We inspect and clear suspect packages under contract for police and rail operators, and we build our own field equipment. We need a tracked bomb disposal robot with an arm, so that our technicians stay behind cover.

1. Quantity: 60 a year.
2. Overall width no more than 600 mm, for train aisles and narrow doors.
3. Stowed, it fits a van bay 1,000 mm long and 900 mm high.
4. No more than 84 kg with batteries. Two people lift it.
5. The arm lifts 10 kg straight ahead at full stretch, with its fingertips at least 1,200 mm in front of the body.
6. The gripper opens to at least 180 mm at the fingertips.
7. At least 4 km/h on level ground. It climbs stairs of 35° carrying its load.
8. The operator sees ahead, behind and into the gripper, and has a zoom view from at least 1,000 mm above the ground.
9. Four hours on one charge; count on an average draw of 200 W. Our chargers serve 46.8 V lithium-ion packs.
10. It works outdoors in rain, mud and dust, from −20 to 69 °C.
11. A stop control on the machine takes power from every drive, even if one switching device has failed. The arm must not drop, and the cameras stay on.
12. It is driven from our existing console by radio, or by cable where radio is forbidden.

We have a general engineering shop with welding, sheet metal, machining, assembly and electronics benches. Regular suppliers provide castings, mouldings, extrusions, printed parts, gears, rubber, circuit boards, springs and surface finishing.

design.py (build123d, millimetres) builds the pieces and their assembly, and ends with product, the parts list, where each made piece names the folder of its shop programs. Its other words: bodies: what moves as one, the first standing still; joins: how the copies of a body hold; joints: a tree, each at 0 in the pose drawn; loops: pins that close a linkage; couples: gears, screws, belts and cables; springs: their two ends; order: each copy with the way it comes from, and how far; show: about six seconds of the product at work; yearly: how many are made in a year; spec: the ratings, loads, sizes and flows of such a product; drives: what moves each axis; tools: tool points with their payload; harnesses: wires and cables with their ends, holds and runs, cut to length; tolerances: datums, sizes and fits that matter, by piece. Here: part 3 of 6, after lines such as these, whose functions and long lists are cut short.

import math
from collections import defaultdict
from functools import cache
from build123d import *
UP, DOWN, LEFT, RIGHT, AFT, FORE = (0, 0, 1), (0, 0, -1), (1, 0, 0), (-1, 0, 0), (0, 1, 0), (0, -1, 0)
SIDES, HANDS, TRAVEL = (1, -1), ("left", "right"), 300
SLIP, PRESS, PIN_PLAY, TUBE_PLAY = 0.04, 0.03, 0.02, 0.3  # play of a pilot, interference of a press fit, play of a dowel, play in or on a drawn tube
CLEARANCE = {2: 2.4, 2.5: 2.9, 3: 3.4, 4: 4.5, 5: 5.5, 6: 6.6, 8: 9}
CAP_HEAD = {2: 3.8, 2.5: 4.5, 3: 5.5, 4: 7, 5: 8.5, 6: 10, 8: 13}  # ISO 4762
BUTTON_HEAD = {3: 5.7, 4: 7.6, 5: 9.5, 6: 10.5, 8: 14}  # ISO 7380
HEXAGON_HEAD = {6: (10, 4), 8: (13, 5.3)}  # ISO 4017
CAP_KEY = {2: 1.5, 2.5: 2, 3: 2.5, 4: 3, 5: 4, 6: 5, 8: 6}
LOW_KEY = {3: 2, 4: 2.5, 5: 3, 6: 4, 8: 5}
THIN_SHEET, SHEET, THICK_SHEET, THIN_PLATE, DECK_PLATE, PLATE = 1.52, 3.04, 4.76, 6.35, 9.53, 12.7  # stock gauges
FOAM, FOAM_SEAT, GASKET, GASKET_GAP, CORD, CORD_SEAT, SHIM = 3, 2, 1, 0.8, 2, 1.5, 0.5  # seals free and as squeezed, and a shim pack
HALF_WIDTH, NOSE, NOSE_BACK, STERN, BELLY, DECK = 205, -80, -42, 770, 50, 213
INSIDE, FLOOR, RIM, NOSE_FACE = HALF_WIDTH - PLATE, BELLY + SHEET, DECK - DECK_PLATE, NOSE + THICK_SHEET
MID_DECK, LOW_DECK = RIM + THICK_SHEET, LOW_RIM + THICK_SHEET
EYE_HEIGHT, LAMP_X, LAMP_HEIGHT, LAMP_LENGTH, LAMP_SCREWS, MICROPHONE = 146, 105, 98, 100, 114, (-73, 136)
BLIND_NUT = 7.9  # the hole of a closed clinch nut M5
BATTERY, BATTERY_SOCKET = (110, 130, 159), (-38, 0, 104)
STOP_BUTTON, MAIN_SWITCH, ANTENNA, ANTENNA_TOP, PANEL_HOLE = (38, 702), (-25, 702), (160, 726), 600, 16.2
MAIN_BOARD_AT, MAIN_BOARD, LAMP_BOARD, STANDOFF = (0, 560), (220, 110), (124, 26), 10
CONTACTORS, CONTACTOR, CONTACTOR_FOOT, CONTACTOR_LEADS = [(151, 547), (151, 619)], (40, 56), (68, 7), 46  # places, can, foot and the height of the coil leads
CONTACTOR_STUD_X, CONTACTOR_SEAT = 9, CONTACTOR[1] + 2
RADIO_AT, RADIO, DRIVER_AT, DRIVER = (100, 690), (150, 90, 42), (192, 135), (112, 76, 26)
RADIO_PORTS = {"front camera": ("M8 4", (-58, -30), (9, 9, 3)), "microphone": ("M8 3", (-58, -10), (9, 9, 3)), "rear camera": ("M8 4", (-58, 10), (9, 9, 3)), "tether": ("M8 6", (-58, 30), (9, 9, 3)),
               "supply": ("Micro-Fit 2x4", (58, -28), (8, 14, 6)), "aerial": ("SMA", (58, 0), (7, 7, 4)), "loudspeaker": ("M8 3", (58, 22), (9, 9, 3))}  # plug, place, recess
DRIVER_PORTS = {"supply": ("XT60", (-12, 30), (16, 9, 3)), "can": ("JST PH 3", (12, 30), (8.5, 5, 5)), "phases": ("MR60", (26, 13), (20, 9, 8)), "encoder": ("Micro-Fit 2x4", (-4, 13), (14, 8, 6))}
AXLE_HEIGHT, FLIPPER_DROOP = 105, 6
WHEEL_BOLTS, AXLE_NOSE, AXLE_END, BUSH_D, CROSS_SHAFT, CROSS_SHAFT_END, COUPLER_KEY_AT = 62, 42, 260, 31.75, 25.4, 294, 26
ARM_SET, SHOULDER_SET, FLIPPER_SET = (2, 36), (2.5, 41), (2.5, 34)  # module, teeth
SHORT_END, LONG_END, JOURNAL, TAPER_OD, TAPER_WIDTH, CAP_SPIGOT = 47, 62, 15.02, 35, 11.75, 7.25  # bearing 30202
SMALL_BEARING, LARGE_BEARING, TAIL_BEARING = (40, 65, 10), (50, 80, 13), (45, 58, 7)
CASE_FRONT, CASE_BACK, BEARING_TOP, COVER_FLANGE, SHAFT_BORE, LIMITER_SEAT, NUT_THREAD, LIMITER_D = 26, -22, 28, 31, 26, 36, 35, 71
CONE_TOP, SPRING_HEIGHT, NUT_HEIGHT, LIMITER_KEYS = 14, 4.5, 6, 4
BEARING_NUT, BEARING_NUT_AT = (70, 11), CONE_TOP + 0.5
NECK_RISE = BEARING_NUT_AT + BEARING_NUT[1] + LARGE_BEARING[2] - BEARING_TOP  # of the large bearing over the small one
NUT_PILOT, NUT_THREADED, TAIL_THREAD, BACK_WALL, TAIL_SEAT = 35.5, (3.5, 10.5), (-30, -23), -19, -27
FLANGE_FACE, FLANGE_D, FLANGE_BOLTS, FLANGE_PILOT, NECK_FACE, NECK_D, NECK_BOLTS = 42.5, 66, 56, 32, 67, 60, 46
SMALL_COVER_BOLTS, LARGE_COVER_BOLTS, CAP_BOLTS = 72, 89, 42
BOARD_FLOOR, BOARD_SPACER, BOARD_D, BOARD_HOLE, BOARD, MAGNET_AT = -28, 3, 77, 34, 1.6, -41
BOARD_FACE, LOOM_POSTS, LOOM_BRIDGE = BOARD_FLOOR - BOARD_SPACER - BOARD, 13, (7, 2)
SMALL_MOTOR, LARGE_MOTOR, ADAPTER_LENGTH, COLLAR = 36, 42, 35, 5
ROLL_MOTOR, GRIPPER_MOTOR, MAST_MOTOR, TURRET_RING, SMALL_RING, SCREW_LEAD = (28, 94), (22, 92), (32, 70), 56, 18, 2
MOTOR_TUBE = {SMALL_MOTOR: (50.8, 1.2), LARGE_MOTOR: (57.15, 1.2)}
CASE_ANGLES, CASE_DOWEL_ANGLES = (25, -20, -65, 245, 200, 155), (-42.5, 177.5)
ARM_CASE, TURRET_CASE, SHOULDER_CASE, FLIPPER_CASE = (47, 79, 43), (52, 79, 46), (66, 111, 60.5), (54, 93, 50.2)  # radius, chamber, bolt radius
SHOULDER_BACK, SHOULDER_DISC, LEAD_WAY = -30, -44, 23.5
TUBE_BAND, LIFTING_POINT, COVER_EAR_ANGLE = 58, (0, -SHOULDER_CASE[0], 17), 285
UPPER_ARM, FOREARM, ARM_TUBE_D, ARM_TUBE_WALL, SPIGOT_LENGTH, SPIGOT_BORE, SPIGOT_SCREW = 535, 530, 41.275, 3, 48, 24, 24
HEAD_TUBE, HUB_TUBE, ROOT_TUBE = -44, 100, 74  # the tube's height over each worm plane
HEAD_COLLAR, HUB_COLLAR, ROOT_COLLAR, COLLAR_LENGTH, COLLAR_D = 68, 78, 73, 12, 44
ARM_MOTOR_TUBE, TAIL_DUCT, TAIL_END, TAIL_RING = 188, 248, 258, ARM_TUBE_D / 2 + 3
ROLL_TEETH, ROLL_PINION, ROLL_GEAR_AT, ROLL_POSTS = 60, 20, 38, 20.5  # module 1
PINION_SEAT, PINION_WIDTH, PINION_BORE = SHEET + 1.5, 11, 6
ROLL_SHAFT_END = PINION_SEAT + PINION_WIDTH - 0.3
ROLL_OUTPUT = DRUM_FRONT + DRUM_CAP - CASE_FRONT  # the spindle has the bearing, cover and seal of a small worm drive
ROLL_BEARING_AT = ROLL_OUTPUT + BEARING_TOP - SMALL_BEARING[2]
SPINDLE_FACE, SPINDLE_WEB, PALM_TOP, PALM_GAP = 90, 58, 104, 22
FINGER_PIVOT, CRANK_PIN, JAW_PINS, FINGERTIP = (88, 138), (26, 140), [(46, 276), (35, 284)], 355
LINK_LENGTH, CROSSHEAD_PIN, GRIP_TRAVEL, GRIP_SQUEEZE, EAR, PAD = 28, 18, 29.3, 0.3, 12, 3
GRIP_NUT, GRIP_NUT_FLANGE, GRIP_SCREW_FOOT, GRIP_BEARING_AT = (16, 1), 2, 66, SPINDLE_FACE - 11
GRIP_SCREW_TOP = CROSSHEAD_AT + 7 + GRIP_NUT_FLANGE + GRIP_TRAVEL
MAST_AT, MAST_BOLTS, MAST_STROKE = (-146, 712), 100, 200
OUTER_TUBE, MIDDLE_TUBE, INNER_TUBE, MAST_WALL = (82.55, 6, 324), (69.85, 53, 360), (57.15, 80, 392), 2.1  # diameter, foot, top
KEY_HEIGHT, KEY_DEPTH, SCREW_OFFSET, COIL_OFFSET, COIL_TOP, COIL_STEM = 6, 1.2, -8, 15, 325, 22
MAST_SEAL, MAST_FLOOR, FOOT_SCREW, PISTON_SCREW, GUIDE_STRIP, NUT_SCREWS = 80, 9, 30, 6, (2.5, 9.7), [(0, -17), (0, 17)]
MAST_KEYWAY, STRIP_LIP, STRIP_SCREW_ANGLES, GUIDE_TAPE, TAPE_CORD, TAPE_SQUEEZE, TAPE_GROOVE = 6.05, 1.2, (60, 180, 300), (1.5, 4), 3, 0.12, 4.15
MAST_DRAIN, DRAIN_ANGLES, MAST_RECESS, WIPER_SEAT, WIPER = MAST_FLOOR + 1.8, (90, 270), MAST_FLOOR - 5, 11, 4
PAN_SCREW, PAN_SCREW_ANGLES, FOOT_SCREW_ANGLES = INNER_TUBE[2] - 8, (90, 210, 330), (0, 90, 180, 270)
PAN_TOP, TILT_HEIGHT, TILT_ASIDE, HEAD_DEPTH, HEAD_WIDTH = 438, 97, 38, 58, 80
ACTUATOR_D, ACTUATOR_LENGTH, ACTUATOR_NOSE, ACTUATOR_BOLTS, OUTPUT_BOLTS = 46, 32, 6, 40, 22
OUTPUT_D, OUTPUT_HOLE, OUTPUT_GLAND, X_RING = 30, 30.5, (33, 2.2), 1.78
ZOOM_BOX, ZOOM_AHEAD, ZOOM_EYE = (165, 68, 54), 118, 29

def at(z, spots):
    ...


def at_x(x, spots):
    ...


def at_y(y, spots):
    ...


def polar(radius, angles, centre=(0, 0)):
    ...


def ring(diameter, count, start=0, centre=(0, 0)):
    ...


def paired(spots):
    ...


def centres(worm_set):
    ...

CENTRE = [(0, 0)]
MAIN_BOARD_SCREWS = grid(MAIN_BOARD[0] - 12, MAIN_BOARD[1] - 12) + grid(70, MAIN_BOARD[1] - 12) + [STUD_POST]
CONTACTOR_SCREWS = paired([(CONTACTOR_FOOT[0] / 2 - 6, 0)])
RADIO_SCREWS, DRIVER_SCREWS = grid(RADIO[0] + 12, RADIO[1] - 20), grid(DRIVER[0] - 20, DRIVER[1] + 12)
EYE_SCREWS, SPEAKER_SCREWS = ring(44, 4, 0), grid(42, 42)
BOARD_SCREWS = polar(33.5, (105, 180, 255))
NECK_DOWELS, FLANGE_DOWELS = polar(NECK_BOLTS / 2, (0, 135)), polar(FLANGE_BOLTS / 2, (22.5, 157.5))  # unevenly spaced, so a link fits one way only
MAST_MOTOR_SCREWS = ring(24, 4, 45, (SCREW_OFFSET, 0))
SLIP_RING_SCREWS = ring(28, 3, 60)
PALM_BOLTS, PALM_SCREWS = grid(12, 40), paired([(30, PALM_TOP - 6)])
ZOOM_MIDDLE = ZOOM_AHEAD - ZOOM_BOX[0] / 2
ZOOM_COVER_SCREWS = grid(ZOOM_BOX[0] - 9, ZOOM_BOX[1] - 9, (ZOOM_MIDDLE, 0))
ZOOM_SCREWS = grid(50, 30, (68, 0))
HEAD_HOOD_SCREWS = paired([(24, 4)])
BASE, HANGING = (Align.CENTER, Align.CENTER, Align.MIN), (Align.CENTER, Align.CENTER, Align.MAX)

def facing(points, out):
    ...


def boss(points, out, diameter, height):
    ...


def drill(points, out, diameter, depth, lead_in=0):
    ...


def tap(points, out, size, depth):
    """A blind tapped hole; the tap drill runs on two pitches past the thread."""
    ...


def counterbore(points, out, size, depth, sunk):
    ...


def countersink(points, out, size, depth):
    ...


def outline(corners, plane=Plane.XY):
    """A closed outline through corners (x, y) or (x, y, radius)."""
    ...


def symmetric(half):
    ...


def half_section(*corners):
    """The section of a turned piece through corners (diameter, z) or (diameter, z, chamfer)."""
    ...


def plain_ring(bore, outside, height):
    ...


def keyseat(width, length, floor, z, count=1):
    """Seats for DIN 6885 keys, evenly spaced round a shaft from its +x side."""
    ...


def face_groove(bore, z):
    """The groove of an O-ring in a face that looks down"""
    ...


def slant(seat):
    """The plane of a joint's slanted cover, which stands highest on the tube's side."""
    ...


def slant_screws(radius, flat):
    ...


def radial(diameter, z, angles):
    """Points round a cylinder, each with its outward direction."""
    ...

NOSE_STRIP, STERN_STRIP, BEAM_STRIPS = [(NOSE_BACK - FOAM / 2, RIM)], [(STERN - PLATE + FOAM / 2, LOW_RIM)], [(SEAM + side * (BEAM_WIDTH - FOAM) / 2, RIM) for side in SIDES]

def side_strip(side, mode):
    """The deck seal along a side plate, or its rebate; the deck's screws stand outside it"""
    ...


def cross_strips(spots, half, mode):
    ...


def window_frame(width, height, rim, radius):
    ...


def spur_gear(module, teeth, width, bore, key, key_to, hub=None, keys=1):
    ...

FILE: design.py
@cache
def make_roll_spindle():
    shoulder = ROLL_OUTPUT + BEARING_TOP
    with BuildPart() as spindle:
        revolve(half_section((24, 30, 0.5), (NUT_THREAD, 30, 1), (NUT_THREAD, ROLL_GEAR_AT - 1.65), (32.8, ROLL_GEAR_AT - 1.65), (32.8, ROLL_GEAR_AT + 1), (LIMITER_SEAT - SLIP, ROLL_GEAR_AT + 1),
                             (LIMITER_SEAT - SLIP, ROLL_BEARING_AT + 0.5), (40, ROLL_BEARING_AT + 0.5, 0.5), (40, shoulder), (50, shoulder, 0.5), (50, 75), (58, 75, 0.5), (58, SPINDLE_FACE, 0.5),
                             (26, SPINDLE_FACE, 0.4), (26, SPINDLE_FACE - 11), (23, SPINDLE_FACE - 11), (23, SPINDLE_WEB + 3), (10.1, SPINDLE_WEB + 3), (10.1, SPINDLE_WEB), (24, SPINDLE_WEB)))
        keyseat(6, 10, 15, ROLL_GEAR_AT + 7)
        drill(at(SPINDLE_WEB + 3, ring(17, 3)), UP, CLEARANCE[2], 3)
        tap(at(SPINDLE_FACE, PALM_BOLTS), UP, 4, 5.5)
    return spindle.part


@cache
def make_roll_gear():
    return spur_gear(1, ROLL_TEETH, 10, LIMITER_SEAT, 6, 21.3, (45, ROLL_BEARING_AT - ROLL_GEAR_AT))


@cache
def make_roll_pinion():  # slides onto its keyed shaft, where an end screw holds it to the shoulder
    return spur_gear(1, ROLL_PINION, PINION_WIDTH, PINION_BORE, 2, 4)


@cache
def make_roll_motor_plate():
    with BuildPart() as plate:
        extrude(outline(symmetric([(26, -13, 4), (26, 3, 4), (12, 15, 4)])), SHEET, dir=UP)
        drill(at(SHEET, CENTRE), UP, 12.2, SHEET)
        drill(at(SHEET, paired([(ROLL_POSTS, 0)])), UP, CLEARANCE[3], SHEET)
        countersink(at(SHEET, paired([(11, 0)])), UP, 3, SHEET)
    return plate.part


@cache
def make_slip_ring_sleeve():  # turns the slip ring's rotor with the gripper motor
    with BuildPart() as sleeve:
        revolve(half_section((13, -29, 0.4), (25, -29, 0.5), (25, 10), (22.1, 10, 0.4), (22.1, 0), (19, 0), (19, -24), (13, -24)))
    return sleeve.part


@cache
def make_palm_block():
    with BuildPart() as block:
        with BuildSketch(Plane.XY.offset(SPINDLE_FACE)):
            RectangleRounded(PALM_GAP, 72, 2)
        extrude(amount=PALM_TOP - SPINDLE_FACE)
        drill(at(SPINDLE_FACE, CENTRE), DOWN, 26, 1)  # bearing 3000
        drill(at(SPINDLE_FACE, CENTRE), DOWN, 17, PALM_TOP - SPINDLE_FACE)
        counterbore(at(PALM_TOP, PALM_BOLTS), UP, 4, PALM_TOP - SPINDLE_FACE, 6)
        drill(at_x(PALM_GAP / 2, PALM_SCREWS), LEFT, 6, PALM_GAP)
    return block.part


@cache
def make_palm_plate():
    with BuildPart() as plate:
        extrude(outline(symmetric([(40, SPINDLE_FACE + 1.2, 6), (100, 128, 8), (100, 150, 6)])), THICK_SHEET, dir=UP)
        with BuildSketch():
            with Locations((0, 127)):
                SlotOverall(30, 8, rotation=90)
            with Locations(*paired([(36, 124)])):
                Circle(10)
            with Locations(*paired([(63, 132)])):
                Circle(7)
        extrude(amount=THICK_SHEET, mode=Mode.SUBTRACT)
        drill(at(THICK_SHEET, paired([FINGER_PIVOT])), UP, 8 - PRESS, THICK_SHEET)
        drill(at(THICK_SHEET, PALM_SCREWS), UP, 6.2, THICK_SHEET)
    return plate.part


@cache
def make_finger():
    half = PALM_GAP / 2 - 0.2
    with BuildPart() as finger:
        extrude(outline([(17, 131, 8), (103, 125, 11), (55, 284, 9), (28, 297, 6), (26, 272, 10), (52, 196, 30), (17, 150, 10)]), half, both=True)
        for side in SIDES:
            face = Plane.XY.offset(side * half)
            extrude(outline([(0, 110), (42, 110), (42, 160, 7), (0, 160)], face), half - EAR / 2, dir=(0, 0, -side), mode=Mode.SUBTRACT)
            extrude(outline([(0, 255), (80, 255), (80, 310), (0, 310)], face), half - EAR / 2, dir=(0, 0, -side), mode=Mode.SUBTRACT)
            extrude(outline([(48, 138, 5), (76, 137, 5), (88, 156, 5), (68, 222, 5), (59, 190, 20), (48, 172, 5)], face), 7, dir=(0, 0, -side), mode=Mode.SUBTRACT)
        drill(at(half, [FINGER_PIVOT]), UP, 8.1, 2 * half)
        drill(at(EAR / 2, [CRANK_PIN]), UP, 6.1, EAR)
        drill(at(EAR / 2, JAW_PINS), UP, 6 - PRESS, EAR)
    return finger.part


@cache
def make_jaw():
    with BuildPart() as jaw:
        extrude(outline([(PAD, FINGERTIP, 1), (PAD, 316), (21, 298, 6.5), (5, 260, 2), (10, 256, 2), (34, 266, 10), (58, 264, 8), (55, 292, 10), (12, FINGERTIP, 4)]), 10, both=True)
        extrude(outline([(-5, 250), (70, 250), (70, 299), (-5, 299)]), EAR / 2 + 0.05, both=True, mode=Mode.SUBTRACT)
        drill(at(10, JAW_PINS), UP, 6 - PRESS, 20)
    return jaw.part


@cache
def make_jaw_pad():
    with BuildPart() as pad:
        with BuildSketch():
            RectangleRounded(20, 36, 2)
        extrude(amount=PAD)
    return pad.part


@cache
def make_finger_link():
    with BuildPart() as link:
        with BuildSketch():
            SlotCenterToCenter(LINK_LENGTH, 12)
        extrude(amount=SHEET)
        drill(at(SHEET, paired([(LINK_LENGTH / 2, 0)])), UP, 6 - PRESS, SHEET)
    return link.part


@cache
def make_crosshead():
    with BuildPart() as crosshead:
        extrude(outline(symmetric([(EAR / 2, -24), (EAR / 2, -10.5), (PALM_GAP / 2 - 0.15, -10.5), (PALM_GAP / 2 - 0.15, 10.5), (EAR / 2, 10.5), (EAR / 2, 24)])), 7, both=True)
        drill(at(7, CENTRE), UP, GRIP_NUT[0], 14)
        drill(at_x(EAR / 2, paired([(CROSSHEAD_PIN, 0)])), LEFT, 6.1, EAR)
    return crosshead.part

# Mast and camera head.


def mast_tube(size, collar=None):
    """A sliding tube has a keyway whose ends stop it on the key of the collar below."""
    diameter, foot, top = size
    with BuildPart() as tube:
        revolve(half_section((diameter - 2 * MAST_WALL, foot), (diameter, foot), (diameter, top), (diameter - 2 * MAST_WALL, top)))
        if collar:
            keyseat(MAST_KEYWAY, MAST_STROKE + 6.2, diameter / 2 - KEY_DEPTH, collar[2] + KEY_HEIGHT - MAST_STROKE / 2)
        holes = radial(diameter, foot + PISTON_SCREW, (90, 270)) if collar else radial(diameter, FOOT_SCREW, FOOT_SCREW_ANGLES) + radial(diameter, MAST_DRAIN, DRAIN_ANGLES)
        for points, out in holes:
            drill(points, out, CLEARANCE[3], 4)
    return tube.part


@cache
def make_outer_mast_tube():
    return mast_tube(OUTER_TUBE)


@cache
def make_middle_mast_tube():
    return mast_tube(MIDDLE_TUBE, OUTER_TUBE)


@cache
def make_inner_mast_tube():
    return mast_tube(INNER_TUBE, MIDDLE_TUBE)


def wiper_d(tube):
    return round(tube[0]) + 2 * WIPER


def mast_collar(tube, inner, outside):
    """The guide strip lies between a lip and the wiper, and three set screws close it onto the tube."""
    bore, seat, socket = inner[0] + 2 * TUBE_PLAY, inner[0] + TUBE_PLAY + 2 * GUIDE_STRIP[0], tube[0] + TUBE_PLAY
    with BuildPart() as collar:
        revolve(half_section((socket, -10, 0.5), (outside, -10, 1.5), (outside, WIPER_SEAT + WIPER, 1.5), (wiper_d(inner), WIPER_SEAT + WIPER, 0.5), (wiper_d(inner), WIPER_SEAT), (seat, WIPER_SEAT),
                             (seat, STRIP_LIP), (bore, STRIP_LIP), (bore, 0), (socket, 0)))
        drill([(outside / 2, 0, KEY_HEIGHT)], LEFT, 6 - PRESS, 24)
        for points, out in radial(outside, KEY_HEIGHT, STRIP_SCREW_ANGLES):
            drill(points, out, 6, 24)
    return collar.part


@cache
def make_lower_mast_collar():
    return mast_collar(OUTER_TUBE, MIDDLE_TUBE, 108)


@cache
def make_upper_mast_collar():
    return mast_collar(MIDDLE_TUBE, INNER_TUBE, 98)


def tape_root(outer):
    return round(outer[0] - 2 * (MAST_WALL + GUIDE_TAPE[0] + (1 - TAPE_SQUEEZE) * TAPE_CORD), 2)


def mast_piston(tube, outer):
    """An O-ring in its groove presses a PTFE tape onto the tube round it, hot or cold."""
    guide, plug = outer[0] - 2 * MAST_WALL - 2 * TUBE_PLAY, tube[0] - 2 * MAST_WALL - TUBE_PLAY  # acetal grows 0.3 in the heat
    root, low, high = tape_root(outer), -4 - TAPE_GROOVE / 2, -4 + TAPE_GROOVE / 2
    with BuildPart() as piston:
        revolve(half_section((0, -8), (guide, -8, 0.5), (guide, low), (root, low), (root, high), (guide, high), (guide, 0, 0.5), (plug, 0), (plug, 12, 1), (0, 12)))
        drill([(SCREW_OFFSET, 0, 12)], UP, 24.2, 20)
        drill([(COIL_OFFSET, 0, 12)], UP, 16, 20)
        tap([(SCREW_OFFSET + x, y, -8) for x, y in NUT_SCREWS], DOWN, 3, 8)
        for points, out in radial(plug, PISTON_SCREW, (90, 270)):
            tap(points, out, 3, 9)
    return piston.part


@cache
def make_lower_mast_piston():
    return mast_piston(MIDDLE_TUBE, OUTER_TUBE)


@cache
def make_upper_mast_piston():
    return mast_piston(INNER_TUBE, MIDDLE_TUBE)


@cache
def make_mast_foot():
    spigot, top = round(OUTER_TUBE[0] - 2 * MAST_WALL - TUBE_PLAY, 1), MIDDLE_TUBE[1] - 8
    with BuildPart() as foot:
        revolve(half_section((0, MAST_RECESS), (66, MAST_RECESS), (66, 0), (MAST_BOLTS + 12, 0), (MAST_BOLTS + 12, OUTER_TUBE[1], 1), (spigot, OUTER_TUBE[1]), (spigot, top, 1), (70, top), (70, MAST_FLOOR), (0, MAST_FLOOR)))
        drill(at(OUTER_TUBE[1], ring(MAST_BOLTS, 4, 45)), UP, CLEARANCE[5], OUTER_TUBE[1])
        drill([(SCREW_OFFSET, 0, MAST_FLOOR)], UP, 16.1, 5)
        countersink(at(MAST_FLOOR, MAST_MOTOR_SCREWS), UP, 3, 5)
        drill([(COIL_OFFSET, 0, MAST_FLOOR)], UP, 10, 5)
        drill([(COIL_OFFSET, 0, MAST_FLOOR)], UP, 12.4, 2)  # the O-ring of the cable's end
        for points, out in radial(spigot, FOOT_SCREW, FOOT_SCREW_ANGLES):
            drill(points, out, 3, 6)
        for points, out in radial(spigot, MAST_DRAIN, DRAIN_ANGLES):  # the mast drains and breathes here, level with its sealed floor
            drill(points, out, CLEARANCE[3], 6)
        face_groove(MAST_SEAL, 0)
    return foot.part


@cache
def make_mast_motor_gasket():
    with BuildPart() as gasket:
        boss([(SCREW_OFFSET, 0, 0)], DOWN, MAST_MOTOR[0], GASKET)
        drill([(SCREW_OFFSET, 0, 0)], UP, 16.4, GASKET)
        drill(at(0, MAST_MOTOR_SCREWS), UP, CLEARANCE[3], GASKET)
    return gasket.part


@cache
def make_coil_anchor():
    with BuildPart() as anchor:
        Cylinder(INNER_TUBE[0] / 2 - MAST_WALL - TUBE_PLAY / 2, THICK_SHEET, align=BASE)
        drill([(COIL_OFFSET, 0, THICK_SHEET)], UP, 10, THICK_SHEET)
        drill([(-4, 0, THICK_SHEET)], UP, 20, THICK_SHEET)  # a keyhole, through which the spiral cable is changed
        with Locations((COIL_OFFSET / 2, 0)):
            Box(COIL_OFFSET, 8, THICK_SHEET, align=BASE, mode=Mode.SUBTRACT)
    return anchor.part


@cache
def make_pan_base():
    seat = INNER_TUBE[2]
    with BuildPart() as base:
        revolve(half_section((INNER_TUBE[0] + TUBE_PLAY, seat - 16, 0.5), (72, seat - 16, 1.5), (72, seat + 20, 3), (58, seat + 20), (58, PAN_TOP, 1), (OUTPUT_HOLE, PAN_TOP), (OUTPUT_HOLE, PAN_TOP - 4),
                             (52, PAN_TOP - 4), (52, seat), (INNER_TUBE[0] + TUBE_PLAY, seat)))
        drill(at(PAN_TOP - 4, CENTRE), DOWN, *OUTPUT_GLAND)
        countersink(at(PAN_TOP, ring(ACTUATOR_BOLTS, 4, 45)), UP, 3, 4)
        for points, out in radial(72, PAN_SCREW, PAN_SCREW_ANGLES):
            drill(points, out, 5, 10)
    return base.part


def arch(x, half, foot):
    """The head's outline, round about the tilt axis."""
    with BuildSketch(Plane.YZ.offset(x)) as sketch:
        with Locations((0, TILT_HEIGHT)):
            Circle(half)
            Rectangle(2 * half, TILT_HEIGHT - foot, align=(Align.CENTER, Align.MAX))
    return sketch.sketch


@cache
def make_head_bracket():
    half = HEAD_DEPTH / 2 - 3
    with BuildPart() as bracket:
        extrude(arch(-TILT_ASIDE, half, 0), 4)
        extrude(outline(symmetric([(half, 0), (half, 72), (half - 4, 72), (half - 4, 8, 8.5)]), Plane.YZ.offset(-TILT_ASIDE)), 16, dir=LEFT)
        with Locations((-TILT_ASIDE, 0, 0)):
            Box(HEAD_WIDTH - 3, 2 * half, 8, align=(Align.MIN, Align.CENTER, Align.MIN))
        drill(at(8, CENTRE), UP, 13, 8)
        counterbore(at(8, ring(OUTPUT_BOLTS, 4, 45)), UP, 3, 8, 3)
        drill([(-TILT_ASIDE, 0, TILT_HEIGHT)], RIGHT, OUTPUT_HOLE, 4)
        drill([(4 - TILT_ASIDE, 0, TILT_HEIGHT)], LEFT, *OUTPUT_GLAND)
        countersink(at_x(-TILT_ASIDE, ring(ACTUATOR_BOLTS, 4, 45, (0, TILT_HEIGHT))), RIGHT, 3, 4)
        for side in SIDES:
            tap(at_y(side * half, HEAD_HOOD_SCREWS), (0, side, 0), 3, 7)
    return bracket.part


@cache
def make_head_hood():
    half = HEAD_DEPTH / 2
    with BuildPart() as hood:
        extrude(arch(-TILT_ASIDE, half, 0), HEAD_WIDTH)
        fillet(hood.edges().group_by(Axis.X)[-1].filter_by_position(Axis.Z, 1, 200), 4)
        for start, length in ((0, 14), (15, 36)):  # the barrel round the tilt axis, with its seam
            boss([(start - TILT_ASIDE, 0, TILT_HEIGHT)], LEFT, HEAD_DEPTH + 3, length)
        extrude(arch(-TILT_ASIDE, half - 2.8, 0), HEAD_WIDTH - 2.8, mode=Mode.SUBTRACT)
        with BuildSketch(Plane.YZ.offset(HEAD_WIDTH - TILT_ASIDE)):
            with Locations((0, 58)):
                RectangleRounded(40, 76, 4)
        extrude(amount=1)
        for side in SIDES:
            drill(at_y(side * half, HEAD_HOOD_SCREWS), (0, side, 0), CLEARANCE[3], 3)
    return hood.part


def zoom_outline(z, inset=0, radius=6):
    with BuildSketch(Plane.XY.offset(z)) as sketch:
        with Locations((ZOOM_MIDDLE, 0)):
            RectangleRounded(ZOOM_BOX[0] - 2 * inset, ZOOM_BOX[1] - 2 * inset, radius)
    return sketch.sketch


@cache
def make_zoom_housing():
    """z runs outward along the tilt axis, x along the line of sight."""
    with BuildPart() as housing:
        extrude(zoom_outline(0), ZOOM_BOX[2])
        extrude(zoom_outline(5, 3, 16), ZOOM_BOX[2], mode=Mode.SUBTRACT)
        drill(at(5, CENTRE), UP, 13, 5)
        drill(at(5, ring(OUTPUT_BOLTS, 4, 45)), UP, CLEARANCE[3], 5)
        countersink(at(0, ZOOM_SCREWS), DOWN, 3, 5)
        drill([(ZOOM_AHEAD, 0, ZOOM_EYE)], LEFT, 26.5, 4)
        drill([(ZOOM_AHEAD, 0, ZOOM_EYE)], LEFT, 31, 2)
        drill([(0, ZOOM_BOX[1] / 2, ZOOM_EYE)], AFT, PANEL_HOLE, 4)
        tap(at(ZOOM_BOX[2], ZOOM_COVER_SCREWS), UP, 3, 7)
    return housing.part


@cache
def make_zoom_bezel():
    return window_frame(54, 42, 4, 1.5)


@cache
def make_zoom_cover():
    with BuildPart() as cover:
        extrude(zoom_outline(0), SHEET)
        countersink(at(SHEET, ZOOM_COVER_SCREWS), UP, 3, SHEET)
    return cover.part


# Circuit boards, drawn bare


def ring_board():
    with BuildPart() as board:
        add(plain_ring(BOARD_HOLE, BOARD_D, BOARD))
        drill(at(BOARD, BOARD_SCREWS), UP, 3.2, BOARD)
    return board.part


@cache
def make_joint_board():
    return ring_board()


@cache
def make_wrist_board():
    return ring_board()


def plain_board(width, length, holes):
    with BuildPart() as board:
        with BuildSketch():
            RectangleRounded(width, length, 3)
        extrude(amount=BOARD)
        drill(at(BOARD, holes), UP, 3.2, BOARD)
    return board.part


@cache
def make_main_board():
    return plain_board(*MAIN_BOARD, MAIN_BOARD_SCREWS)


@cache
def make_lamp_board():
    return plain_board(*LAMP_BOARD, paired([(LAMP_SCREWS / 2, 0)]))


# Bought parts, drawn simply to their sizes


def hex_socket(z, across, depth):
    with BuildSketch(Plane.XY.offset(z)) as socket:
        RegularPolygon(across / 2, 6, major_radius=False)
    extrude(socket.sketch, -depth, mode=Mode.SUBTRACT)


@cache
def make_cap_screw(size, length):
    with BuildPart() as screw:
        revolve(half_section((0, -length), (size, -length, 0.12 * size), (size, 0), (CAP_HEAD[size], 0), (CAP_HEAD[size], size, 0.08 * size), (0, size)))
        hex_socket(size, CAP_KEY[size], 0.55 * size)
    return screw.part


@cache
def make_button_screw(size, length):
    head = BUTTON_HEAD[size]
    with BuildPart() as screw:
        revolve(half_section((0, -length), (size, -length, 0.12 * size), (size, 0), (head, 0), (head, 0.1 * size), (0.8 * head, 0.38 * size), (0.48 * head, 0.55 * size), (0, 0.55 * size)))
        hex_socket(0.55 * size, LOW_KEY[size], 0.35 * size)
    return screw.part


@cache
def make_countersunk_screw(size, length):
    with BuildPart() as screw:
        revolve(half_section((0, -length), (size, -length, 0.1 * size), (size, -0.62 * size), (2.24 * size, 0), (0, 0)))
        hex_socket(0, LOW_KEY[size], 0.4 * size)
    return screw.part


@cache
def make_hexagon_screw(size, length):
    across, height = HEXAGON_HEAD[size]
    with BuildPart() as screw:
        with BuildSketch():
            RegularPolygon(across / 2, 6, major_radius=False)
        extrude(amount=height)
        revolve(half_section((0, -length), (size, -length, 0.6), (size, 0), (0, 0)))
    return screw.part


@cache
def make_set_screw(size, length):
    with BuildPart() as screw:
        revolve(half_section((0, -length), (size, -length, 0.15 * size), (size, 0), (0, 0)))
        hex_socket(0, size / 2, size / 2)
    return screw.part


@cache
def make_wing_screw():
    with BuildPart() as screw:
        revolve(half_section((0, -25), (5, -25, 0.5), (5, 0), (11, 0), (8, 6.5), (0, 6.5)))
        extrude(outline(symmetric([(4, 1), (13, 5, 3), (13, 12, 3), (6, 12, 2), (3, 6)]), Plane.XZ), 1.25, both=True)
    return screw.part


@cache
def make_pin(diameter, length):
    with BuildPart() as pin:
        revolve(half_section((0, 0), (diameter, 0, 0.5), (diameter, length, 0.5), (0, length)))
    return pin.part


@cache
def make_hex_nut(size, across, height):
    with BuildPart() as nut:
        with BuildSketch():
            RegularPolygon(across / 2, 6, major_radius=False)
            Circle(size / 2, mode=Mode.SUBTRACT)
        extrude(amount=height)
    return nut.part


@cache
def make_lock_nut():
    with BuildPart() as nut:
        revolve(half_section((NUT_THREAD, 0), (50, 0, 1), (50, NUT_HEIGHT, 0.5), (NUT_THREAD, NUT_HEIGHT)))
        with PolarLocations(25, 4):
            Box(4, 5, 3 * NUT_HEIGHT, mode=Mode.SUBTRACT)
    return nut.part


@cache
def make_km_nut(size, outside, height, face, slot):
    with BuildPart() as nut:
        revolve(half_section((size, 0), (face, 0), (outside, (outside - face) / 4), (outside, height, 0.3), (size, height)))
        with PolarLocations(outside / 2, 4):
            Box(slot - 1, slot, 3 * height, mode=Mode.SUBTRACT)
    return nut.part


@cache
def make_ring(bore, outside, height):
    return plain_ring(bore, outside, height)


@cache
def make_key(width, height, length):
    with BuildPart() as key:
        with BuildSketch(Plane.YZ):
            SlotOverall(length, width, rotation=90)
        extrude(amount=height)
    return key.part


@cache
def make_bearing_ring(bore, outside, width, outer):
    """The rolling elements are drawn as one ridge on the inner ring."""
    race, ridge = (bore + outside) / 2 + (0.1 if outer else -0.1), (outside - bore) / 10
    seat = outside if outer else bore
    land = race + (outside - bore) * (0.12 if outer else -0.12)
    with BuildPart() as part:
        revolve(half_section((seat, 0, 0.3), (land, 0), (land, width / 2 - ridge), (race, width / 2 - ridge), (race + 2 * ridge, width / 2), (race, width / 2 + ridge), (land, width / 2 + ridge), (land, width), (seat, width, 0.3)))
    return part.part


@cache
def make_taper_cup():
    with BuildPart() as cup:
        revolve(half_section((27.2, 0), (TAPER_OD, 0, 0.5), (TAPER_OD, 10), (31.9, 10)))
    return cup.part


@cache
def make_taper_cone():
    with BuildPart() as cone:
        revolve(half_section((15, 0.75), (21, 0.75), (21, 2), (28.06, 2), (31.58, 9.5), (24, 10.5), (24, TAPER_WIDTH), (15, TAPER_WIDTH, 0.5)))
    return cone.part


@cache
def make_shaft_seal(bore, outside, width):
    with BuildPart() as seal:
        revolve(half_section((bore + 1, 0), (outside, 0), (outside, width, 0.3), (outside - 2, width), (outside - 2, 1.2), (bore + 3, 1.2), (bore + 3, width - 0.5), (bore, width - 0.5), (bore, width - 2)))
    return seal.part


@cache
def make_wiper(tube):
    bore, outside = tube[0], wiper_d(tube)
    with BuildPart() as wiper:
        revolve(half_section((bore + 3, 0), (outside, 0, 0.3), (outside, WIPER), (bore, WIPER), (bore, WIPER - 1)))
    return wiper.part


@cache
def make_o_ring(bore, cord):
    with BuildPart() as seal:
        Torus((bore + cord) / 2, cord / 2)
    return seal.part


@cache
def make_deck_seal():
    """Lengths of strip, butted and bonded at the corners."""
    with BuildPart() as seal:
        cross_strips(NOSE_STRIP, HALF_WIDTH, Mode.ADD)
        for side in SIDES:
            side_strip(side, Mode.ADD)
        cross_strips(BEAM_STRIPS + STERN_STRIP, INSIDE, Mode.ADD)
    return seal.part


@cache
def make_guide_strip(tube):
    bore = tube + SLIP
    with BuildPart() as strip:
        add(plain_ring(bore, bore + 2 * GUIDE_STRIP[0], GUIDE_STRIP[1]))
        with Locations((bore / 2, 0)):
            Box(12, 8, GUIDE_STRIP[1], align=BASE, mode=Mode.SUBTRACT)
    return strip.part


@cache
def make_guide_tape(outer):
    bore = outer[0] - 2 * MAST_WALL
    with BuildPart() as tape:
        add(plain_ring(bore - 2 * GUIDE_TAPE[0], bore, GUIDE_TAPE[1]))
        with Locations((-bore / 2, 0)):  # the stage breathes through the gap between its ends
            Box(6, 2, GUIDE_TAPE[1], align=BASE, mode=Mode.SUBTRACT)
    return tape.part


@cache
def make_x_ring():
    with BuildPart() as seal:
        with BuildSketch(Plane.XZ):
            with Locations(((OUTPUT_D + OUTPUT_GLAND[0]) / 4, 0)):
                Rectangle(X_RING - 0.5, X_RING - 0.5)
                with GridLocations(X_RING - 0.7, X_RING - 0.7, 2, 2):
                    Circle(0.35)
        revolve()
    return seal.part


@cache
def make_blind_nut():
    with BuildPart() as nut:
        revolve(half_section((5, -1.4), (BLIND_NUT, -1.4), (BLIND_NUT, 0), (9.5, 0), (9.5, 2), (7.5, 2), (7.5, 10, 1), (0, 10), (0, 8), (5, 8)))
    return nut.part


@cache
def make_disc_spring():
    with BuildPart() as spring:
        revolve(half_section((LIMITER_D, 0), (LIMITER_D, 4), (42, SPRING_HEIGHT), (LIMITER_SEAT, SPRING_HEIGHT), (LIMITER_SEAT, SPRING_HEIGHT - 4), (LIMITER_D - 4, 0)))
    return spring.part


@cache
def make_axle_bush():
    with BuildPart() as bush:
        revolve(half_section((CROSS_SHAFT + 0.08, -30), (BUSH_D, -30, 0.5), (BUSH_D, 0), (38, 0), (38, 2.5), (CROSS_SHAFT + 0.08, 2.5, 0.5)))
    return bush.part


def flatted(z):
    with BuildSketch(Plane.XY.offset(z)) as section:
        Circle(5)
        with Locations((5, 0)):
            Rectangle(2, 10, mode=Mode.SUBTRACT)
    return section.sketch


@cache
def make_oldham_coupling():
    with BuildPart() as coupling:
        revolve(half_section((0, 0), (26, 0, 0.5), (26, 10), (25, 10), (25, 15), (26, 15), (26, 25, 0.5), (0, 25)))
        extrude(flatted(0), 25, mode=Mode.SUBTRACT)
    return coupling.part


@cache
def make_joint_motor(diameter, length):
    """Flange, gearhead, motor and driver cap; the leads leave the tail."""
    with BuildPart() as motor:
        revolve(half_section((0, length), (diameter, length, 1), (diameter, length - 22), (diameter - 2, length - 22), (diameter - 2, 48), (diameter, 48), (diameter, 3), (diameter + 11.6, 3), (diameter + 11.6, 0),
                             (28 - SLIP, 0), (28 - SLIP, -2), (10.1, -2), (10.1, 12), (0, 12)))
        drill(at(3, ring(diameter + 6, 4, 45)), UP, CLEARANCE[3], 3)
        if diameter == LARGE_MOTOR:
            drill([(0, LEAD_WAY + 1.6, 3)], UP, 8, 3)
    return motor.part


@cache
def make_joint_motor_shaft():
    with BuildPart() as shaft:
        boss(at(11.9, CENTRE), DOWN, 10, 16)
        extrude(flatted(-4), -19)
    return shaft.part


@cache
def make_gearmotor(diameter, length, pilot, shaft, bolts, count, size):
    with BuildPart() as motor:
        revolve(half_section((0, -length), (diameter, -length, 0.5), (diameter, 14 - length), (diameter - 1, 14 - length), (diameter - 1, -36), (diameter, -36), (diameter, 0), (pilot, 0), (pilot, 2),
                             (shaft + 0.1, 2), (shaft + 0.1, -10), (0, -10)))
        drill(at(0, ring(bolts, count)), UP, size, 8)
    return motor.part


@cache
def make_motor_shaft(diameter, length):
    with BuildPart() as shaft:
        boss(at(-9.9, CENTRE), UP, diameter, length + 9.9)
        with Locations((diameter / 2, 0, length)):
            Box(1, diameter, length - 4, align=HANGING, mode=Mode.SUBTRACT)
    return shaft.part


@cache
def make_roll_motor_shaft():
    with BuildPart() as shaft:
        seat = PINION_BORE - PIN_PLAY
        revolve(half_section((0, -9.9), (8, -9.9), (8, PINION_SEAT), (seat, PINION_SEAT), (seat, ROLL_SHAFT_END), (0, ROLL_SHAFT_END)))
        with Locations((2.8, 0, 10)):
            Box(2, 2, 10)
        drill(at(ROLL_SHAFT_END, CENTRE), UP, 2.5, 7)
    return shaft.part


@cache
def make_track_motor():
    with BuildPart() as motor:
        with BuildSketch():
            RectangleRounded(80, 80, 8)
        extrude(amount=-76)
        for start, end, diameter in ((40, 85, 68), (85, 170, 76), (170, 200, 64)):  # planetary stage, motor, brake and encoder
            boss([(start, 0, -38)], LEFT, diameter, end - start)
        boss(at(0, CENTRE), UP, 60 - SLIP, 4)
        drill(at(4, CENTRE), UP, 25.1, 34)
        drill(at(0, ring(80, 4, 45)), UP, 6, 14)
    return motor.part


@cache
def make_track_motor_shaft():
    with BuildPart() as shaft:
        revolve(half_section((0, -29.9), (25, -29.9), (25, 9), (20, 9), (20, 28.8, 0.5), (6, 28.8), (6, 12), (0, 12)))
        with Locations((9.5, 0, 19)):
            Box(6, 6, 16)
    return shaft.part


@cache
def make_actuator():
    with BuildPart() as case:
        revolve(half_section((17.1, -ACTUATOR_LENGTH), (ACTUATOR_D, -ACTUATOR_LENGTH, 1), (ACTUATOR_D, 0, 0.5), (OUTPUT_D + 0.1, 0), (OUTPUT_D + 0.1, -8), (17.1, -8)))
        drill(at(0, ring(ACTUATOR_BOLTS, 4, 45)), UP, 3, 8)
    return case.part


@cache
def make_actuator_output():
    with BuildPart() as output:
        revolve(half_section((13, 0.5 - ACTUATOR_LENGTH), (17, 0.5 - ACTUATOR_LENGTH), (17, -7.9), (OUTPUT_D, -7.9), (OUTPUT_D, ACTUATOR_NOSE, 0.8), (13, ACTUATOR_NOSE)))
        drill(at(ACTUATOR_NOSE, ring(OUTPUT_BOLTS, 4, 45)), UP, 3, 8)
    return output.part


@cache
def make_slip_ring(diameter, length, flange, bolts):
    with BuildPart() as stator:
        revolve(half_section((0, 0), (flange, 0), (flange, 4), (diameter, 4), (diameter, length, 0.5), (6.1, length), (6.1, length - 10), (0, length - 10)))
        if bolts:
            drill(at(4, SLIP_RING_SCREWS), UP, 3, 4)
    return stator.part


@cache
def make_slip_ring_rotor(collar, length):
    with BuildPart() as rotor:
        revolve(half_section((0, length - 9.9), (6, length - 9.9), (6, length + 0.3), (collar, length + 0.3), (collar, length + 6, 0.5), (0, length + 6)))
    return rotor.part


@cache
def make_gripper_screw():
    """Its collar and a lock nut clamp the thrust bearing; the motor's shaft slides in its end, 1 short of the floor, and only turns it."""
    top, collar = GRIP_SCREW_TOP, GRIP_BEARING_AT + 12
    with BuildPart() as screw:
        revolve(half_section((0, GRIP_SCREW_FOOT), (10, GRIP_SCREW_FOOT, 0.5), (10, collar), (14, collar), (14, collar + 4, 0.5), (10, collar + 4), (10, top, 0.5), (4, top), (4, top - 10), (0, top - 10)))
        with Locations((0, 0, SPINDLE_WEB)):
            add(make_motor_shaft(4, 18), mode=Mode.SUBTRACT)
    return screw.part


@cache
def make_gripper_nut():
    with BuildPart() as nut:
        with BuildSketch():
            RegularPolygon(9, 6, major_radius=False)
        extrude(amount=GRIP_NUT_FLANGE)
        boss(at(0, CENTRE), DOWN, GRIP_NUT[0], 14)
        drill(at(GRIP_NUT_FLANGE, CENTRE), UP, 10.1, 14 + GRIP_NUT_FLANGE)
    return nut.part


@cache
def make_mast_screw():
    with BuildPart() as screw:
        revolve(half_section((0, 7), (15, 7, 0.5), (15, 28, 0.5), (10, 28), (10, 290, 1), (0, 290)))
        add(make_motor_shaft(6, 19), mode=Mode.SUBTRACT)
    return screw.part


@cache
def make_mast_hollow_screw():
    with BuildPart() as screw:
        revolve(half_section((10.1, 59.1), (20, 59.1), (20, 61.9), (16, 61.9), (16, 300, 1), (10.1, 300)))
    return screw.part


def mast_nut(*bore):
    with BuildPart() as nut:
        with BuildSketch():
            SlotOverall(44, 28, rotation=90)
            Circle(bore[-1][0] / 2, mode=Mode.SUBTRACT)
        extrude(amount=-3)
        revolve(half_section((24, 0), (24, 20, 0.5), *bore))
        drill(at(0, NUT_SCREWS), UP, CLEARANCE[3], 3)
    return nut.part


@cache
def make_lower_mast_nut():
    return mast_nut((16.1, 20), (16.1, 17), (20.2, 17), (20.2, 14), (10.1, 14), (10.1, 0))


@cache
def make_upper_mast_nut():
    return mast_nut((16.1, 20), (16.1, 0))


@cache
def make_coil_end():
    with BuildPart() as end:
        revolve(half_section((0, -COIL_STEM), (9.6, -COIL_STEM, 0.5), (9.6, -10), (11.6, -5), (10, -5), (10, 0), (14, 0), (14, 9), (0, 9)))
    return end.part


@cache
def make_battery():
    with BuildPart() as pack:
        with BuildSketch():
            RectangleRounded(BATTERY[0], BATTERY[1], 7)
        extrude(amount=BATTERY[2])
        chamfer(pack.edges().group_by(Axis.Z)[-1], 3)
        with Locations((-BATTERY[0] / 2, 0, BATTERY_SOCKET[2])):  # the socket faces up in a notch that a gloved hand enters
            Box(72, 84, BATTERY[2], align=BASE, mode=Mode.SUBTRACT)
        with Locations((17, 0, BATTERY[2])):  # a sunk carrying handle
            Box(60, 100, 32, align=HANGING, mode=Mode.SUBTRACT)
            Box(14, 100, 9, align=HANGING)
    return pack.part


def flanged_box(size, screws, ports, fins):
    with BuildPart() as box:
        with BuildSketch():
            RectangleRounded(size[0], size[1], 4)
        extrude(amount=size[2])
        with BuildSketch():
            RectangleRounded(2 * screws[0][0] + 10, 2 * screws[0][1] + 10, 4)
        extrude(amount=6)
        with GridLocations(9, 0, 9, 1):
            with Locations((0, 8 + (fins - size[1]) / 2, size[2])):
                Box(4, fins, 6, mode=Mode.SUBTRACT)
        for _, spot, recess in ports.values():
            with Locations((*spot, size[2])):
                Box(*recess, align=HANGING, mode=Mode.SUBTRACT)
    return box.part


@cache
def make_radio():
    with BuildPart() as radio:
        add(flanged_box(RADIO, RADIO_SCREWS, RADIO_PORTS, 74))
        drill(at(6, RADIO_SCREWS), UP, 4, 6)
    return radio.part


@cache
def make_track_driver():
    with BuildPart() as driver:
        add(flanged_box(DRIVER, DRIVER_SCREWS, DRIVER_PORTS, 32))
        drill(at(6, DRIVER_SCREWS), UP, CLEARANCE[4], 6)
    return driver.part


@cache
def make_contactor():
    """A sealed can on a foot with two M4 inserts, and two M5 studs with a barrier between them. The studs' own nuts and spring washers are left off"""
    studs = paired([(CONTACTOR_STUD_X, 0)])
    with BuildPart() as contactor:
        with BuildSketch():
            RectangleRounded(CONTACTOR_FOOT[0], CONTACTOR[0] + 2, 12)
        extrude(amount=CONTACTOR_FOOT[1])
        boss(at(0, CENTRE), UP, *CONTACTOR)
        boss(at(0, studs), UP, 11, CONTACTOR_SEAT)
        boss(at(CONTACTOR_SEAT, studs), UP, 5, 10)
        with Locations((0, 0, CONTACTOR[1])):
            Box(2, 30, 14, align=BASE)
        drill(at(0, CONTACTOR_SCREWS), DOWN, 4, CONTACTOR_FOOT[1])
    return contactor.part


@cache
def make_driving_camera():
    with BuildPart() as camera:
        revolve(half_section((0, -15), (50, -15, 1), (50, 0), (20, 0), (20, 4), (12, 4), (10, 3), (0, 4)))
        drill(at(0, EYE_SCREWS), UP, 3, 9)
    return camera.part


@cache
def make_speaker():
    with BuildPart() as speaker:
        with BuildSketch():
            RectangleRounded(50, 50, 4)
        extrude(amount=-6)
        boss(at(-6, CENTRE), DOWN, 36, 12)
        drill(at(0, SPEAKER_SCREWS), UP, 3, 6)
    return speaker.part


def panel_part(depth, *head):
    """A part for a 16 mm panel hole; its collar seats at z = 0."""
    with BuildPart() as part:
        revolve(half_section((0, -depth), (15, -depth), (15, -11), (16, -11), (16, 0), *head))
    return part.part


@cache
def make_stop_button():
    return panel_part(30, (22, 0), (22, 6), (14, 6), (14, 12), (32, 14), (32, 24, 3), (0, 26))


@cache
def make_main_switch():
    with BuildPart() as switch:
        add(panel_part(30, (28, 0), (28, 10, 1), (0, 10)))
        with BuildSketch(Plane.XY.offset(10)):
            SlotOverall(26, 8)
        extrude(amount=12)
    return switch.part


@cache
def make_microphone():
    return panel_part(14, (20, 0), (20, 2, 0.8), (10, 2), (10, 1), (0, 1))


@cache
def make_vent():
    return panel_part(12, (20, 0), (20, 6, 1), (0, 6))


@cache
def make_blanking_cap():
    return panel_part(12, (24, 0), (24, 14, 2), (0, 14))


@cache
def make_flipper_knob():
    with BuildPart() as knob:
        revolve(half_section((0, -6), (4, -6, 0.4), (4, 0), (8, 0), (8, 6), (16, 6, 1.5), (16, 18, 3), (0, 18)))
    return knob.part


@cache
def make_tether_socket():
    return panel_part(22, (22, 0), (22, 3), (18, 3), (18, 14, 1), (0, 14))


@cache
def make_antenna_base():
    return panel_part(18, (28, 0), (28, 14, 3), (18, 14), (18, 108, 2), (8, 108), (8, 94), (0, 94))


@cache
def make_antenna_rod():
    top = ANTENNA_TOP - round(LOW_DECK)
    with BuildPart() as rod:
        revolve(half_section((0, 98), (8, 98), (8, 108), (13, 108), (13, top - 14), (16, top - 14), (16, top, 2), (0, top)))
    return rod.part


@cache
def make_head_lamp():
    with BuildPart() as lamp:
        add(panel_part(13, (24, 0), (24, 10), (0, 10)))
        with Locations(*facing([(-20, 0, 20)], LEFT)):
            add(make_barrel(34, 46))
    return lamp.part


@cache
def make_barrel(diameter, length):
    """A sealed round camera or lamp, with its bezel and lens at the front."""
    with BuildPart() as barrel:
        revolve(half_section((0, 0), (diameter, 0, 3), (diameter, length - 14), (diameter + 4, length - 14), (diameter + 4, length, 1.5), (diameter - 10, length), (diameter - 14, length - 4), (0, length - 2)))
    return barrel.part


@cache
def make_gripper_camera():
    with BuildPart() as camera:
        with BuildSketch(Plane.YZ):
            with Locations((0, 23)):
                RectangleRounded(38, 34, 5)
        extrude(amount=28, both=True)
        Box(35, 26, 6, align=BASE)
        with Locations(*facing([(24, 0, 25)], LEFT)):
            add(make_barrel(26, 24))
        drill(at(40, [(0, -9), (0, 9)]), UP, CLEARANCE[3], 40)
    return camera.part


@cache
def make_zoom_camera():
    with BuildPart() as camera:
        with Locations((72, 0, 5)):
            Box(76, 46, 47, align=BASE)
        boss([(110, 0, ZOOM_EYE)], LEFT, 25, 4.5)
        drill(at(5, ZOOM_SCREWS), DOWN, 3, 7)
    return camera.part


@cache
def make_tie_mount():
    with BuildPart() as mount:
        Box(12.5, 12.5, 1.2, align=BASE)
        Box(7, 5, 4, align=BASE)
        with Locations((0, 0, 1.2)):
            Box(3.4, 5, 1.5, align=BASE, mode=Mode.SUBTRACT)
    return mount.part


@cache
def make_grommet():
    with BuildPart() as grommet:
        revolve(half_section((8, -1.5), (15, -1.5), (15, 0), (12, 0), (12, SHEET), (17, SHEET), (17, SHEET + 2.5, 1), (2.5, SHEET + 2.5), (2.5, SHEET - 1.5), (8, SHEET - 1.5)))
    return grommet.part


# Assembly: where each copy stands, what it moves with, and at which step it goes in.

places, bodies, joins, joints, couples, drives = defaultdict(list), defaultdict(list, hull=[]), [], [], [], []
homes = {}
HERE, FLIP = Location(), Rot(180, 0, 0)
HALVES = HERE, Rot(0, 0, 180)
ALONG = Location(Plane((0, 0, 0), x_dir=FORE, z_dir=LEFT))  # lays a turned piece along x


def point(frame, *local):
    return [round(v, 3) for v in (frame * Pos(*local or (0, 0, 0))).position]


def way(frame, local=UP):
    return [round(v, 6) for v in (frame * Pos(*local)).position - frame.position]


class Bench:
    """A sub-assembly, built step by step."""

    def __init__(self, name, body):
        self.name, self.body, self.steps = name, body, []

    def copy(self, piece, frame, body=None):
        places[piece].append(frame)
        bodies[body or self.body].append(name := f"{piece}-{len(places[piece])}")
        homes[name] = self, body or self.body
        return name

    def step(self, copies, frame, out, path=None, **more):
        moves = {"path": [way(frame, move) for move in path]} if path else {"from": way(frame, out), "travel": TRAVEL}
        self.steps.append({"put": copies, **(moves | more if any("put" in step for step in self.steps) else {})})

    def put(self, piece, frame, out=UP, body=None, join=None, **more):
        name = self.copy(piece, frame, body)
        self.step([name], frame, out, **more)
        if join:
            joins.extend([name, other, join[0]] for other in join[1:])
        return name

    def unit(self, parts, frame, out=UP, **more):
        names = [self.copy(piece, frame, body) for piece, body in parts]
        self.step(names, frame, out, **more)
        return names

    def bearing(self, name, frame, outer, inner, out=UP, **more):
        return self.unit([(f"{name} outer ring", outer), (f"{name} inner ring", inner)], frame, out, **more)

    def each(self, piece, frame, points, out, body=None, **more):
        names = [self.copy(piece, frame * spot, body) for spot in facing(points, out)]
        self.step(names, frame, out, **more)
        return names

    def dowels(self, piece, host, frame, points, out):
        joins.extend([pin, host, "press"] for pin in self.each(piece, frame, points, out))

    def around(self, piece, frame, diameter, z, angles, body=None):
        for points, out in radial(diameter, z, angles):
            self.each(piece, frame, points, out, body)

    def sealed(self, screw, size, frame, points, out):
        """Screws through a sealed wall, each on a bonded seal."""
        self.each(f"Sealing washer M{size}", frame, points, out)
        self.each(screw, frame * Pos(*out), points, out)

    def mount(self, other, frame, out=UP, **more):
        self.steps.append({"group": other.name, "steps": other.steps})
        self.step([f"@{other.name}"], frame, out, **more)

    def panel_part(self, piece, frame, thickness, **more):
        name = self.put(piece, frame)
        self.put("Panel nut", frame * Pos(0, 0, -thickness) * FLIP, **more)
        return name


def joint(name, fixed, moving, frame, limits=None, kind="hinge", **more):
    joints.append({"name": name, "type": kind, "on": fixed, "moves": moving, "at": point(frame), "axis": way(frame), **({"range": limits} if limits else {}), **more})


def jack_screw(bench, frame, size, length, face, tip, path):
    """A fully threaded screw with its lock nut, running along x through a wall and bearing on a slide."""
    jack = Bench(f"{bench.name} jack screw", bench.body)
    jack.each(f"Hexagon screw M{size}x{length}", frame, [(tip - length, 0, 0)], RIGHT)
    jack.each(f"Nut M{size}", frame, [(face, 0, 0)], RIGHT, path=[(length, 0, 0)])
    bench.mount(jack, frame, path=path)

def output_cartridge(name, piece, frame, turned, fixed, moving, large):
    """An output shaft with its cover, seal, shim and crossed roller bearing."""
    size, bearing, seal_top = ("Large", LARGE_BEARING, 37) if large else ("Small", SMALL_BEARING, 34)
    cover = Bench(f"{name} bearing cover", fixed)
    cover.put(f"{size} joint seal", frame * Pos(0, 0, seal_top) * FLIP, DOWN, join=("press", cover.put(f"{size} bearing cover", frame)))
    cartridge = Bench(f"{name} output", moving)
    cartridge.shaft = cartridge.put(piece, turned)
    cartridge.mount(cover, frame, DOWN)
    cartridge.put(f"{size} bearing shim", frame * Pos(0, 0, BEARING_TOP), DOWN, fixed)
    cartridge.bearing(f"{size} crossed roller bearing", frame * Pos(0, 0, BEARING_TOP - bearing[2]), fixed, moving, DOWN)
    return cartridge


def worm_drive(name, frame, angle, fixed, moving, case, wheel, worm_set, large, motor, limits, rating):
    """Case, output cartridge, torque limiter, worm and gearmotor of one worm drive."""
    bench, spinning, turned = Bench(f"{name} drive", fixed), f"{name} worm", frame * Rot(0, 0, angle)
    heavy = worm_set != ARM_SET
    bench.case, bench.moving = bench.put(case, frame), moving

    front = frame * Pos(0, 0, NECK_RISE if large else 0)
    cartridge = output_cartridge(name, "Neck shaft" if large else "Flanged shaft", front, turned, fixed, moving, large)
    bench.shaft = cartridge.shaft
    if large:
        cartridge.put("Bearing nut", frame * Pos(0, 0, BEARING_NUT_AT + BEARING_NUT[1]) * FLIP)  # with thread locker
    else:
        cartridge.put("Small support ring", frame * Pos(0, 0, CONE_TOP), DOWN)
    for k in range(LIMITER_KEYS):
        cartridge.put("Key 6x25", turned * Rot(0, 0, 360 * k / LIMITER_KEYS) * Pos(15, 0, 0), LEFT)
    if large:
        cartridge.dowels("Hardened dowel 6x20", bench.shaft, turned, at(NECK_FACE - 12, NECK_DOWELS), UP)
    else:
        cartridge.dowels("Hardened dowel 5x12", bench.shaft, turned, at(FLANGE_FACE - 7, FLANGE_DOWELS), UP)
    bench.mount(cartridge, frame)
    bench.each("Cap screw M4x12" if large else "Cap screw M3x12", front, at(COVER_FLANGE, ring(LARGE_COVER_BOLTS if large else SMALL_COVER_BOLTS, 8, 22.5)), UP)

    cone = "Heavy limiter cone" if heavy else "Light limiter cone"
    bench.put(cone, turned, DOWN, moving)
    wheel = bench.put(wheel, frame * Rot(0, 0, 90), DOWN, moving)
    bench.put(cone, turned * FLIP, UP, moving)
    bench.put("Disc spring", frame * Pos(0, 0, -CONE_TOP) * FLIP, UP, moving)
    bench.put("Limiter nut", frame * Pos(0, 0, -CONE_TOP - SPRING_HEIGHT) * FLIP, UP, moving)  # with thread locker
    bench.put("Encoder ring magnet", frame * Pos(0, 0, MAGNET_AT), DOWN, moving, ("glue", bench.shaft))

    axis, end = frame * Pos(0, centres(worm_set), 0) * ALONG, LONG_END if heavy else SHORT_END
    near, far = axis * Pos(0, 0, end), axis * Pos(0, 0, -SHORT_END) * FLIP
    worm = bench.put("Heavy worm" if heavy else "Light worm", axis, UP, spinning, lead=math.pi * worm_set[0], at=point(axis), travel=110)
    for mouth in (far, near):
        seat = mouth * Pos(0, 0, -CAP_SPIGOT) * FLIP
        joins.append([bench.bearing("Worm bearing", seat, fixed, spinning, DOWN)[1], worm, "press"])
    bench.put("Worm shim", far * Pos(0, 0, -CAP_SPIGOT))
    # Each hub is clamped on its shaft beforehand and the two plug together; the coupling is drawn as one piece
    coupling = bench.put("Oldham coupling", near * Pos(0, 0, -2), UP, spinning, ("clamp", worm))
    for mouth, piece in ((far, "Worm cap"), (near, "Large motor adapter" if heavy else "Small motor adapter")):
        plug = Bench(f"{name} {piece.lower()}", fixed)
        plug.put(piece, mouth)
        plug.put("O-ring", mouth * Pos(0, 0, -4), DOWN)
        bench.mount(plug, mouth)
    bench.each("Cap screw M3x10", far, at(4, ring(CAP_BOLTS, 4, 45)), UP)
    bench.sealed("Button screw M5x8, thread lock", 5, far, at(4, CENTRE), UP)
    bench.near, bench.flange = near, near * Pos(0, 0, ADAPTER_LENGTH)
    bench.motor, shaft = bench.unit([(f"{motor} gearmotor", fixed), (f"{motor} gearmotor shaft", spinning)], bench.flange)
    bench.each("Cap screw M3x45", bench.flange, at(3, ring((LARGE_MOTOR if heavy else SMALL_MOTOR) + 6, 4, 45)), UP)
    joins.append([coupling, shaft, "clamp"])

    joint(name, fixed, moving, frame, limits)
    joint(spinning, fixed, spinning, axis)
    couples.append({"follows": spinning, "drive": name, "ratio": worm_set[1], "between": [worm, wheel]})
    drives.append({"joint": name, "by": [bench.motor, shaft], **dict(zip(("rated", "peak", "speed"), rating)), "brake": motor != "Light"})
    return bench


def case_back(bench, piece, frame, seal_only=False):
    """Shuts a worm case with a sealed bearing that carries the shaft's tail against the worm's push, or at the turret with a lip seal."""
    back, seat = Bench(f"{bench.name} back", bench.body), frame * Pos(0, 0, TAIL_SEAT)
    wall = back.put(piece, frame)
    closure = back.put("Tail seal", seat) if seal_only else back.bearing("Bearing 6809", seat, bench.body, bench.moving)[0]
    joins.append([closure, wall, "press"])
    bench.mount(back, frame, DOWN)
    return wall


def joint_board(bench, frame, piece="Joint board", bridged=False):
    bench.each("Spacer 3", frame, at(BOARD_FLOOR, BOARD_SCREWS), DOWN)
    bench.put(piece, frame * Pos(0, 0, BOARD_FLOOR - BOARD_SPACER) * FLIP)
    bench.each("Cap screw M3x10", frame, at(BOARD_FACE, BOARD_SCREWS[1:2] if bridged else BOARD_SCREWS), DOWN)
    if bridged:
        bench.each("Spacer 13", frame, at(BOARD_FACE, BOARD_SCREWS[::2]), DOWN)
        bench.put("Loom bridge", frame * Pos(0, 0, BOARD_FACE - LOOM_POSTS), DOWN)
        bench.each("Cap screw M3x25", frame, at(BOARD_FACE - LOOM_POSTS - LOOM_BRIDGE[1], BOARD_SCREWS[::2]), DOWN)


def motor_cover(bench, piece, motor):
    frame = bench.near * Pos(0, 0, COLLAR)
    tube = bench.put(piece, frame)
    if motor == SMALL_MOTOR:
        bench.put("Motor tube band", frame)
        bench.around("Button screw M3x10", frame, TUBE_BAND, 8, (0, 180))
    else:
        bench.around("Button screw M3x6", frame, MOTOR_TUBE[motor][0], 8, (0, 180))
    return tube


def spigot_screws(bench, frame, collar, height):
    for side in SIDES:
        bench.each("Button screw M5x8, thread lock", frame, [(collar + SPIGOT_SCREW, side * ARM_TUBE_D / 2, height)], (0, side, 0))


def tube_root(bench, piece, frame, tube):
    root = Bench(piece.lower(), bench.body)
    root.put(piece, frame, join=("glue", tube))
    bench.mount(root, frame, RIGHT)


def cover_frame(frame, seat):
    return frame * Location(slant(seat).offset(GASKET_GAP))


def close_joint(bench, copy, frame, seat, radius, collar, room, tube, body):
    """With the loom threaded, a split bush is laid round it and pushed into the spigot's mouth; then the cover goes on."""
    piece, cover = copy.split("-")[0], cover_frame(frame, seat)
    bush = bench.copy("Cable bush 6" if piece == "Joint head" else "Cable bush 5", frame * Pos(room / 2 + 2, 0, tube) * ALONG, body)
    bench.step([bush], frame, UP, [(-15, 0, 0), (0, 0, math.copysign(80, tube))])
    joins.append([bush, copy, "press"])
    bench.put(f"{piece} gasket", cover * Pos(0, 0, -GASKET_GAP), UP, body)
    bench.put(f"{piece} cover", cover, UP, body)
    bench.each("Countersunk screw M3x8", cover, at(SHEET, slant_screws((radius + room / 2) / 2, collar - COLLAR_LENGTH)), UP, body)


def arm_link(bench, frame, board):
    """Joint head, board, arm tube, motor tube and tail bracket behind an elbow or wrist drive."""
    bench.dowels("Hardened dowel 4x12", bench.case, frame, at(CASE_BACK + 7, polar(ARM_CASE[2], CASE_DOWEL_ANGLES)), DOWN)
    head = case_back(bench, "Joint head", frame)
    bench.each("Cap screw M4x55", frame, at(CASE_FRONT, polar(ARM_CASE[2], CASE_ANGLES)), UP)
    joint_board(bench, frame, board, True)
    motor_cover(bench, "Arm motor tube", SMALL_MOTOR)
    tube = bench.put("Arm tube", frame * Pos(HEAD_COLLAR, 0, HEAD_TUBE) * ALONG * Rot(0, 0, 180), join=("glue", head))
    spigot_screws(bench, frame, HEAD_COLLAR, HEAD_TUBE)
    duct = frame * Location(Plane((TAIL_DUCT, 0, HEAD_TUBE), z_dir=(0, centres(ARM_SET), -HEAD_TUBE)))
    bench.put("Sleeve grommet", duct * Pos(0, 0, ARM_TUBE_D / 2 - 5), join=("glue", tube), path=[(0, 0, 6), way(duct.inverse() * frame, (TRAVEL, 0, 0))])
    bench.put("Tail bracket", frame, LEFT)
    for side in SIDES:
        bench.each("Button screw M3x6", frame, [(TAIL_DUCT, side * TAIL_RING, HEAD_TUBE)], (0, side, 0))
    return tube


def outboard(side, x, y=0, z=AXLE_HEIGHT, droop=0):
    return Location(Plane((side * x, y, z), x_dir=(0, math.cos(math.radians(droop)), -math.sin(math.radians(droop))), z_dir=(side, 0, 0)))
